Subject: Bipolar plates for our PEM water electrolyser

We build PEM electrolysers to order, about ten stacks a year of a hundred cells each, and need 1,000 bipolar plates a year. Each plate parts two cells, with water and oxygen on one face and hydrogen on the other, and passes the cell current. This is a premium product: a leak or tainted water costs us more than a dear plate.

Each cell must carry at least 1,300 A, at no more than 1.5 A/cm² of flow field. Contact losses should stay under 50 W a plate. Hydrogen is made at 30 bar. The water is demineralised, at 3 bar and 60 to 80 °C, and the anode can reach 2 V. Each cell gets 1.3 litres a minute, for which the pump can spare 10 kPa, counting water alone. Fitters lift plates by hand, so keep them under 1 kg. Our tie rods give at most 700 kN.

No standard sets its size, but the plate must fit our parts. An insulating frame is moulded round its 510 x 300 mm outline (corners R15), flush with both faces. On the water face the frame's lip covers the outer 3 mm and needs 0.6 mm of depth. Four ducts, 32 x 127 mm with R11 corners, pass through at 458 x 137 mm between centres.

The porous layers are 376 x 280 x 0.8 mm on the water side and 370 x 266 x 0.6 mm on the hydrogen side. At each end a 0.5 mm metal cover, 272 mm wide, carries the gasket over the water's way in. It runs from the layer to 222.5 mm from the plate's centre (225 mm between the ducts), with round ears of R5.5 centred 201 mm along and 134.5 mm across. All these inserts are cut to minus tolerances, with corners rounded to 1 mm.

Flat 0.8 mm gaskets, recessed for the covers, seal both faces. They need 5 MPa, 20 to 30% squeeze and 5 mm of land; the layers need 1.5 MPa.

The frame and end plates are not ported yet, so how the hydrogen leaves is yours to propose.

## Design

**What the cell asks of one plate**

At 1.5 A/cm², 1,300 A needs 867 cm² of flow field. The 376 x 280 mm layer has room for more, so I take a field of 367 x 263 mm. That is 965 cm² and carries 1,447 A. I size everything for that current.

The harder load is pressure. Hydrogen at 30 bar pushes the membrane towards the water side at 3 bar, a difference of 27 bar. The water side must therefore back its porous layer closely, while the hydrogen side can be more open.

The clamp has three jobs:
- holding the hydrogen: 3 MPa x 96,500 mm² = 290 kN
- pressing the layers: 1.5 MPa x 96,500 mm² = 145 kN
- pressing the gaskets: 5 MPa x 40,200 mm² = 201 kN

The total is about 635 kN.

**Where the hydrogen leaves**

The obvious layout gives two of the four ducts to hydrogen. The rim outside each duct is only 10 mm wide and is notched by the edge step, so its section modulus at the duct wall is about 30 mm³. Over an effective span of 117 mm, 30 bar on the plate's own 2 mm wall gives 6 N/mm x 117² / 12 / 30 = 228 MPa. The two squeezed gaskets raise the loaded height to 3.2 mm and the stress to about 365 MPa. Titanium grade 2 yields at about 276 MPa, so this layout fails. At 3 bar the same rim sees about 37 MPa.

Small separate holes are the other choice. The land on the water face is 15 mm wide beside the ducts. With 5 mm of land kept each side, that leaves a 5 mm hole. A hundred cells make about 735 cm³/s of hydrogen at pressure, which would pass four such holes at 9 m/s. But only 5 mm of gasket would then part hydrogen at 30 bar from water that carries oxygen. A duct in the frame keeps at least 10 mm between them.

So all four ducts carry water, in at one end and out with the oxygen at the other. The hydrogen leaves sideways, through ten slits in the middle of each long edge. They lead into a duct of 20 x 6 mm in the frame on each side, where the same flow runs at 3 m/s. The twenty slits, each 1 x 0.4 mm, give 8 mm². One cell's 7.4 cm³/s passes them at 0.9 m/s.

**Straight channels for the water**

The water face has 132 straight channels, 1 mm wide and 0.4 mm deep, at 2 mm pitch. Each cell's 1.3 l/min moves through them at 0.41 m/s. Laminar loss over 367 mm is about 7 kPa at 60 °C.

A folded path would sweep gas out harder. Even two passes double both speed and length, which makes 28 kPa against the 10 allowed. Channels 0.3 mm deep would lose about 15 kPa.

The ribs stand 1 mm apart, so over the channels the layer spans 1 mm under the 27 bar. Treated as a clamped strip it sees 2.7 x 1² / (2 x 0.8²) = 2.1 MPa. Three cross grooves, 1.5 mm wide, break the ribs at the middle and 143.5 mm either side. Over them the layer spans 1.5 mm and sees about 5 MPa. They let water pass round a channel that gas has blocked.

**Getting water in under a gasket**

Between duct and channels the water must pass beneath a gasket pressed at 5 MPa. An open recess would let the cover sag into the passage. I fill each end with nine staggered columns of round posts, 0.5 mm high, plus four posts by the duct corners. That makes 792 posts on the plate.

In the columns they grow from 1.4 mm across near the ribs to 2.8 mm near the ducts. Even if the smallest carries 17 mm² of gasket, it sees 5 x 17 / 1.54 = 55 MPa.

Layer and cover meet on the middle of the second column, so a post every 6 mm carries both edges. Under 5 MPa those edges span 4.4 mm between posts, and 4.7 mm from the last post to the side ledge. As clamped strips, the cover would see up to 221 MPa and the layer 86 MPa. The layer's strength isn't known, so it must be checked before release, or the posts set closer. The hydrogen-side layer ends 3 mm short of that line, so no cover takes the 27 bar.

**One plane sets the squeeze**

The water-side layer is 0.8 mm thick and the gasket works at 0.6 mm, so layer and covers sit 0.2 mm below the land. Rib tops, post tops and ledges share that plane, and the front depths are measured from it. A land within ±0.04 mm would use up the 20 to 30% squeeze by itself, so I hold it to ±0.02 mm. With layers within 0.01 mm of nominal, the gasket's gap is 0.57 to 0.63 mm. Gaskets of 0.79 to 0.81 mm are then squeezed by 1 - 0.63 / 0.79 = 20.3% to 1 - 0.57 / 0.81 = 29.6%.

The channel floor is held to ±0.025 mm. Flow goes roughly with the cube of depth, so that alone can shift a cell's share of water by up to 20%.

On the hydrogen side the layer is 0.6 mm thick. Land and rib tops are one flat face there, and no cut depth affects the squeeze.

**The hydrogen face and the metal between**

The rear field has 66 channels, 2.5 mm wide and 0.4 mm deep. Three cross grooves and a header at each end lead the gas to the outermost channels, where the slits begin.

A 1.5 mm rib stands behind every second front rib, so the clamp force runs straight through. With no gas pressure, 435 kN on 23,000 mm² of overlapping rib is 19 MPa.

The sheet is 2 mm thick. That leaves a 1.0 mm web in the field, 1.3 mm under the posts and 0.9 mm where the slits pass under the edge step. A 2.5 mm sheet would add about 310 g and break the 1 kg limit. A 1.5 mm sheet would leave 0.4 mm over the slits, and the ±0.1 mm allowed on the rear face could take a quarter of that.

**Titanium, with platinum where current crosses**

Carbon oxidises at the anode's potential, and stainless steel would shed ions into the water and the membrane. Titanium grade 2 withstands both, but its own oxide insulates. Both faces are therefore coated with about half a micron of platinum, some 3 g a plate. Titanium can also take up hydrogen and turn brittle, so the coated hydrogen face must be proven at 30 bar and 80 °C. At 10 mΩ·cm² for each contact face, 1,447 A loses 43 W.

**Cutting two different faces**

Pressing thin sheet is quick, but the back of a pressed sheet is the negative of its front, and these faces differ. Etching suits the pattern well and would be faster than milling. Our shop has no etching line, so we laser-cut the outline and ducts, mill both faces, deburr and coat.

Milling asks for flat floors, upright posts and gaps that pass a 1 mm cutter. The channels are 1 mm wide, and the first posts stand 1.1 mm from the rib ends. Inside corners of the seats are R0.6. The rear is cut first, because it leaves a flat land to lie on while the front is cut. I estimate three hours a plate, or about 3,000 hours a year.

**Into the stack**

The plate is one piece with no bought parts. It is the same after half a turn in its plane, so either end can go to the water inlet. The frame is moulded on first, and gaskets and layers are sorted by thickness, the layers under 1.5 MPa. Only those within 0.01 mm of nominal are used. Then come, in turn, the framed plate, gasket and porous layer, membrane, the next layer with its covers and gasket, and the next plate. The rods are tightened last, crosswise, and the stack is tested for leaks and shorts.

**Check against the brief**

- **Current, 1,300 A at 1.5 A/cm²:** met, 1,447 A.
- **Contact loss under 50 W:** to be tested; 43 W rests on the assumed contact resistance.
- **Water loss under 10 kPa:** to be tested. The channels take 7 kPa, and over 8 kPa at their shallow limit, and the posts and turns at each end add to that. Their loss must be worked out, and the channels deepened if it passes 1.6 kPa. A cell that shallow gets its 1.3 l/min only if the others get a fifth more, and the buyer must say whether the pump can give it.
- **Mass under 1 kg:** met by the bare plate, 880 g. Fitters lift it with its frame, which must stay under 120 g and isn't drawn yet.
- **Clamp within 700 kN:** to be tested. The plate takes 635 kN, and the 65 kN left must also press the gasket that runs on over the frame, about 41 kN, and hold some 6 kN of pressure in the ducts. That leaves 18 kN, and gaskets squeezed to 30% push back harder than at 25%. If only in step, 5 MPa becomes 6 and adds 48 kN, which breaks the limit. Unless their force there measures lower, the gaskets must be relieved where the land is wider than 5 mm.
- **Land of 5 mm:** met on the water face, 7 mm at the narrowest. The rear has at least 10 mm, but the slits cross it, and the gasket needs a 0.2 mm strip to bridge them.
- **Squeeze of 20 to 30%:** to be tested. With the land held to ±0.02 mm, which costs milling time, and sorted gaskets and layers, the water face stays within 20.3 to 29.6%. The gaskets and layers of both faces are sorted, as a gasket 0.05 mm thin is down at 20% even on a perfect land. Their scatter must still be measured, to show how many pass.
- **Lip depth of 0.6 mm:** met, 0.7 mm.
- **Fit to outline, ducts, layers and covers:** met at nominal size. The seats have no side clearance of their own and rely on the inserts' minus tolerances.
- **30 bar hydrogen, 3 bar water:** to be tested. The frame must bond gas-tight to the plate's edge, and this is the design's largest risk. A leak there could feed a fire, so both gaskets run on 5 mm over the frame all round and enclose its hydrogen ducts, which takes about 8,200 mm² x 5 MPa = 41 kN of the 65 kN left. The frame's own strength at 30 bar must also be proven by calculation before release.
- **1,000 a year:** to be tested against the milling estimate, which the ±0.02 mm land may lengthen.
- **Cost:** not costed. Milling hours and platinum will lead it.

The stack must also end its gasket over the last column of posts. Pressed out to the duct's edge, it would bend the cover where nothing carries it.

design.py (build123d, millimetres) builds the pieces and their assembly, and ends with product, the parts list, where each made piece names the folder of its shop programs. Its other words: order: each copy with the way it comes from, and how far; stands: false if it is held, hung or bolted down; mounted: what a wall, door or bench holds; part_of: the larger machine; carries: the load of its use; yearly: how many are made in a year; spec: the ratings, loads, sizes and flows of such a product; tools: tool points with their payload; tolerances: datums, sizes and fits that matter, by piece.

FILE: design.py
"""Bipolar plate of a PEM water electrolyzer: anode field in front, cathode field behind."""
from build123d import *
from build123d import SkipClean


LENGTH, WIDTH, THICK, CORNER_R = 510, 300, 2, 15
EDGE_STEP = 3  # rebate all round for the lip of the cell frame, as deep as the floor of the post zones

# Manifold slots: all four open into the anode field, and their rims would yield at the hydrogen's
# pressure, so all carry water: in at one end and out, with the oxygen, at the other
SLOT_W, SLOT_L, SLOT_R, SLOT_X, BRIDGE = 32, 127, 11, 229, 10
SLOT_Y = (BRIDGE + SLOT_L) / 2

# Channels and ribs; square in section where etched ones are round
CHANNELS, PITCH, CHANNEL_W, CHANNEL_DEPTH = 132, 2, 1, 0.4
FIELD_L, CROSS_X, CROSS_W = 367, 143.5, 1.5
FIELD_W = (CHANNELS - 1) * PITCH + CHANNEL_W

# Posts: x and diameter of each column; every second column is staggered. Their sides are
# upright where etched ones slope
POST_COLUMNS = [(185.3, 1.4), (188, 1.6), (190.9, 1.9), (194, 2.1), (197.1, 2.3),
                (200.3, 2.5), (203.5, 2.7), (206.7, 2.8), (210.1, 2.8)]
POST_PITCH, POST_ROWS, POST_H = 3 * PITCH, CHANNELS // 3, 0.5
CORNER_POST_D, CORNER_POST_X, CORNER_POST_SPAN = 1.8, 214, 122  # one by each inner slot corner

# Seats for the stack's porous layer and port covers, level with the tops of ribs and posts. Both stand
# above the land: the layer is 0.8 thick, and the covers, of 0.5 titanium, lie in a recess of the flat
# gasket, which ends over the last posts. The layer stops that gasket's squeeze, 0.8 to 0.6
SEAT_DEPTH = 0.2
LAYER_L, LAYER_W = 2 * POST_COLUMNS[1][0], 280  # layer and cover meet on the middle of a column
COVER_X, COVER_W, BRIDGE_LEDGE = 222.5, 272, 2.5
EAR_R, EAR_X, EAR_Y = 5.5, 201, 134.5
INSIDE_R = 0.6  # inside corners
SEAT_Z = THICK - SEAT_DEPTH
CHANNEL_Z, FLOOR_Z = SEAT_Z - CHANNEL_DEPTH, SEAT_Z - POST_H
LAND_Y = WIDTH / 2 - 2 * EDGE_STEP  # on the gasket lands

# Cathode field: a rib behind every second front rib, flush with a flat land for a second such gasket,
# which a porous layer of 0.6 stops. It ends with the front ribs, so that hydrogen presses on the
# membrane only where the anode's layer backs it
REAR_CHANNELS, REAR_PITCH, REAR_CHANNEL_W, REAR_DEPTH = CHANNELS // 2, 2 * PITCH, 2.5, 0.4
REAR_W, REAR_R = (REAR_CHANNELS - 1) * REAR_PITCH + REAR_CHANNEL_W, 1.5

# Hydrogen outlets: a comb of slits from the field out through the middle of each long edge, bridged by a
# 0.2 strip in the gasket. They run on to a duct of 20 x 6 in the stack's plastic cell frame, which is
# moulded round the plate's edge, flush with both lands, and so adds nothing to the cell's height. Both
# gaskets run on 5 over the frame and enclose its ducts
OUTLET_SLITS, OUTLET_PITCH, OUTLET_SLIT_W = 10, 2, 1

# The stack's clamp holds the hydrogen and still presses the ribs and the gaskets (MPa)
HYDROGEN, CONTACT, GASKET = 3, 1.5, 5
FIELD_AREA = FIELD_L * FIELD_W
CLAMP = (HYDROGEN + CONTACT) * FIELD_AREA + GASKET * (LENGTH * WIDTH - FIELD_AREA - 4 * SLOT_W * SLOT_L)


def seat_outline():
    with BuildSketch() as seat:
        Rectangle(LAYER_L, LAYER_W)
        Rectangle(2 * COVER_X, COVER_W)
        fillet([v for v in seat.vertices() if abs(v.X) > LAYER_L / 2 or abs(v.Y) > COVER_W / 2], INSIDE_R)
        Rectangle(2 * (COVER_X + BRIDGE_LEDGE), 2 * SLOT_Y)
        with GridLocations(2 * EAR_X, 2 * EAR_Y, 2, 2):
            Circle(EAR_R)
    return seat.sketch


def ribs(length, channels, pitch, channel_w, cross_w):
    """Four lengths of rib in each row, parted by the three cross grooves."""
    with BuildSketch() as lands:
        for start, end in ((cross_w / 2, CROSS_X - cross_w / 2), (CROSS_X + cross_w / 2, length / 2)):
            with GridLocations(start + end, pitch, 2, channels - 1):
                Rectangle(end - start, pitch - channel_w)
    return lands.sketch


def post_floor(column):
    """The strip of floor round one column of posts, at each end; the staggered columns have a post less."""
    xs = [x for x, _ in POST_COLUMNS]
    borders = [FIELD_L / 2, *((a + b) / 2 for a, b in zip(xs, xs[1:])), COVER_X]
    (x, d), (start, end) = POST_COLUMNS[column], borders[column:column + 2]
    with BuildSketch(Plane.XY.offset(FLOOR_Z)) as floor:
        with GridLocations(start + end, 0, 2, 1):
            Rectangle(end - start, FIELD_W)
        with GridLocations(2 * x, POST_PITCH, 2, POST_ROWS - column % 2):
            Ellipse(d / 2, d / 2, mode=Mode.SUBTRACT)  # round posts
        with GridLocations(2 * CORNER_POST_X, 2 * SLOT_Y, 2, 2), GridLocations(0, CORNER_POST_SPAN, 1, 2):
            Circle(CORNER_POST_D / 2, mode=Mode.SUBTRACT)
    return floor.sketch


def make_bipolar_plate():
    with BuildPart() as plate:
        # Sheet, with its edge step
        with BuildSketch():
            RectangleRounded(LENGTH, WIDTH, CORNER_R)
        extrude(amount=FLOOR_Z)
        with BuildSketch(Plane.XY.offset(FLOOR_Z)):
            RectangleRounded(LENGTH - 2 * EDGE_STEP, WIDTH - 2 * EDGE_STEP, CORNER_R - EDGE_STEP)
        extrude(amount=THICK - FLOOR_Z)
        # Manifold slots
        with BuildSketch():
            with GridLocations(2 * SLOT_X, 2 * SLOT_Y, 2, 2):
                RectangleRounded(SLOT_W, SLOT_L, SLOT_R)
        extrude(amount=THICK, mode=Mode.SUBTRACT)
        # Anode face: seats, and floor of the channels
        with BuildSketch(Plane.XY.offset(SEAT_Z)):
            add(seat_outline())
        extrude(amount=SEAT_DEPTH, mode=Mode.SUBTRACT)
        with BuildSketch(Plane.XY.offset(CHANNEL_Z)):
            Rectangle(FIELD_L, FIELD_W)
        extrude(amount=CHANNEL_DEPTH, mode=Mode.SUBTRACT)
        # Cathode face: floor and hydrogen outlets
        with BuildSketch():
            RectangleRounded(FIELD_L, REAR_W, REAR_R)
            with GridLocations(OUTLET_PITCH, 0, OUTLET_SLITS, 1):
                Rectangle(OUTLET_SLIT_W, WIDTH)
        extrude(amount=REAR_DEPTH, mode=Mode.SUBTRACT)
        strips = [face for column in range(len(POST_COLUMNS)) for face in post_floor(column).faces()]
        with SkipClean():  # the floors of the post zones stay in strips
            # Anode face: post zones and ribs
            extrude(strips, amount=POST_H, dir=(0, 0, 1), mode=Mode.SUBTRACT, clean=False)
            with BuildSketch(Plane.XY.offset(CHANNEL_Z)):
                add(ribs(FIELD_L, CHANNELS, PITCH, CHANNEL_W, CROSS_W))
            extrude(amount=CHANNEL_DEPTH, clean=False)
            # Cathode face: ribs, with a header across each end
            with BuildSketch():
                add(ribs(FIELD_L - 2 * REAR_CHANNEL_W, REAR_CHANNELS, REAR_PITCH, REAR_CHANNEL_W, REAR_CHANNEL_W))
            extrude(amount=REAR_DEPTH, clean=False)
    return plate.part


if __name__ == "__main__":
    assembly = Compound(children=[
        Location((0, 0, 0)) * make_bipolar_plate(),  # Bipolar plate-1
    ])

product = {
    "name": "PEM electrolyzer bipolar plate",
    "yearly": 1000,  # ten stacks of a hundred cells, made to order
    "part_of": "PEM water electrolyzer stack",
    # Such plates are etched; with no etching line the pattern is milled
    "pieces": {"Bipolar plate": {"folder": "bipolar_plate", "material": "titanium grade 2", "finish": "platinum"}},
    "order": [{"put": ["Bipolar plate-1"]}],
    # Nothing is bolted to it: the stack's cells squeeze it over both faces
    "stands": False, "mounted": ["Bipolar plate-1"],
    "carries": [{"on": ["Bipolar plate-1"], "newtons": round(CLAMP, -3)}],
    # From the plane of the rib tops: the anode land sets the gasket's squeeze, and the two floors each
    # cell's share of the water. The cathode's land and rib tops are one face, so no depth there sets a squeeze
    "tolerances": {"Bipolar plate": {
        "general": "ISO 2768-mK", "datums": [[0, COVER_W / 2, SEAT_Z], [CROSS_X, WIDTH / 2, 1], [LENGTH / 2, 0, 1]],
        "features": [{"at": [0, LAND_Y, THICK], "place": 0.02, "ra": 0.8},
                     {"at": [0, 0, CHANNEL_Z], "place": 0.025},
                     {"at": [CORNER_POST_X, 0, FLOOR_Z], "place": 0.03},
                     {"at": [CROSS_X, LAND_Y, 0], "place": 0.1, "ra": 0.8}]}},
    "spec": {
        "size": [LENGTH, WIDTH, THICK], "grams": 880,
        # The volts are one cell's; the watts are lost at the two contact faces
        "volts": 1.8, "amps": 1450, "hz": 0, "ka": 2.2, "watts_lost": 43, "cooling": "process water",
        "celsius": [5, 80], "loads": [{"in": "Bipolar plate-1", "bar": 10 * HYDROGEN}],
        # Both fields are open trays until the stack's gaskets and membranes close them
        "flows": [{"of": "water", "bar": 3, "in": [-SLOT_X, SLOT_Y, THICK / 2], "out": [SLOT_X, -SLOT_Y, THICK / 2]},
                  {"of": "hydrogen", "bar": 10 * HYDROGEN, "in": [0, 0, REAR_DEPTH / 2], "out": [OUTLET_PITCH / 2, LAND_Y, REAR_DEPTH / 2]}],
        # No standard fixes these faces: they match the stack's own parts
        "mates": [["Bipolar plate-1", "anode gasket land", [0, LAND_Y, THICK], [0, 0, 1]],
                  ["Bipolar plate-1", "cathode gasket land", [CROSS_X, LAND_Y, 0], [0, 0, -1]],
                  ["Bipolar plate-1", "cell frame step", [0, (WIDTH - EDGE_STEP) / 2, FLOOR_Z], [0, 0, 1]],
                  *[["Bipolar plate-1", "hydrogen outlet", [0, side * WIDTH / 2, REAR_DEPTH / 2], [0, side, 0]] for side in (-1, 1)],
                  ["Bipolar plate-1", "porous layer ledge", [0, COVER_W / 2, SEAT_Z], [0, 0, 1]],
                  *[["Bipolar plate-1", "port cover ledge", [x, EAR_Y, SEAT_Z], [0, 0, 1]] for x in (-EAR_X, EAR_X)]],
        "swap": {"pull": [0, 0, 1], "grip": "Bipolar plate-1", "live": False, "tools": True},
    },
}
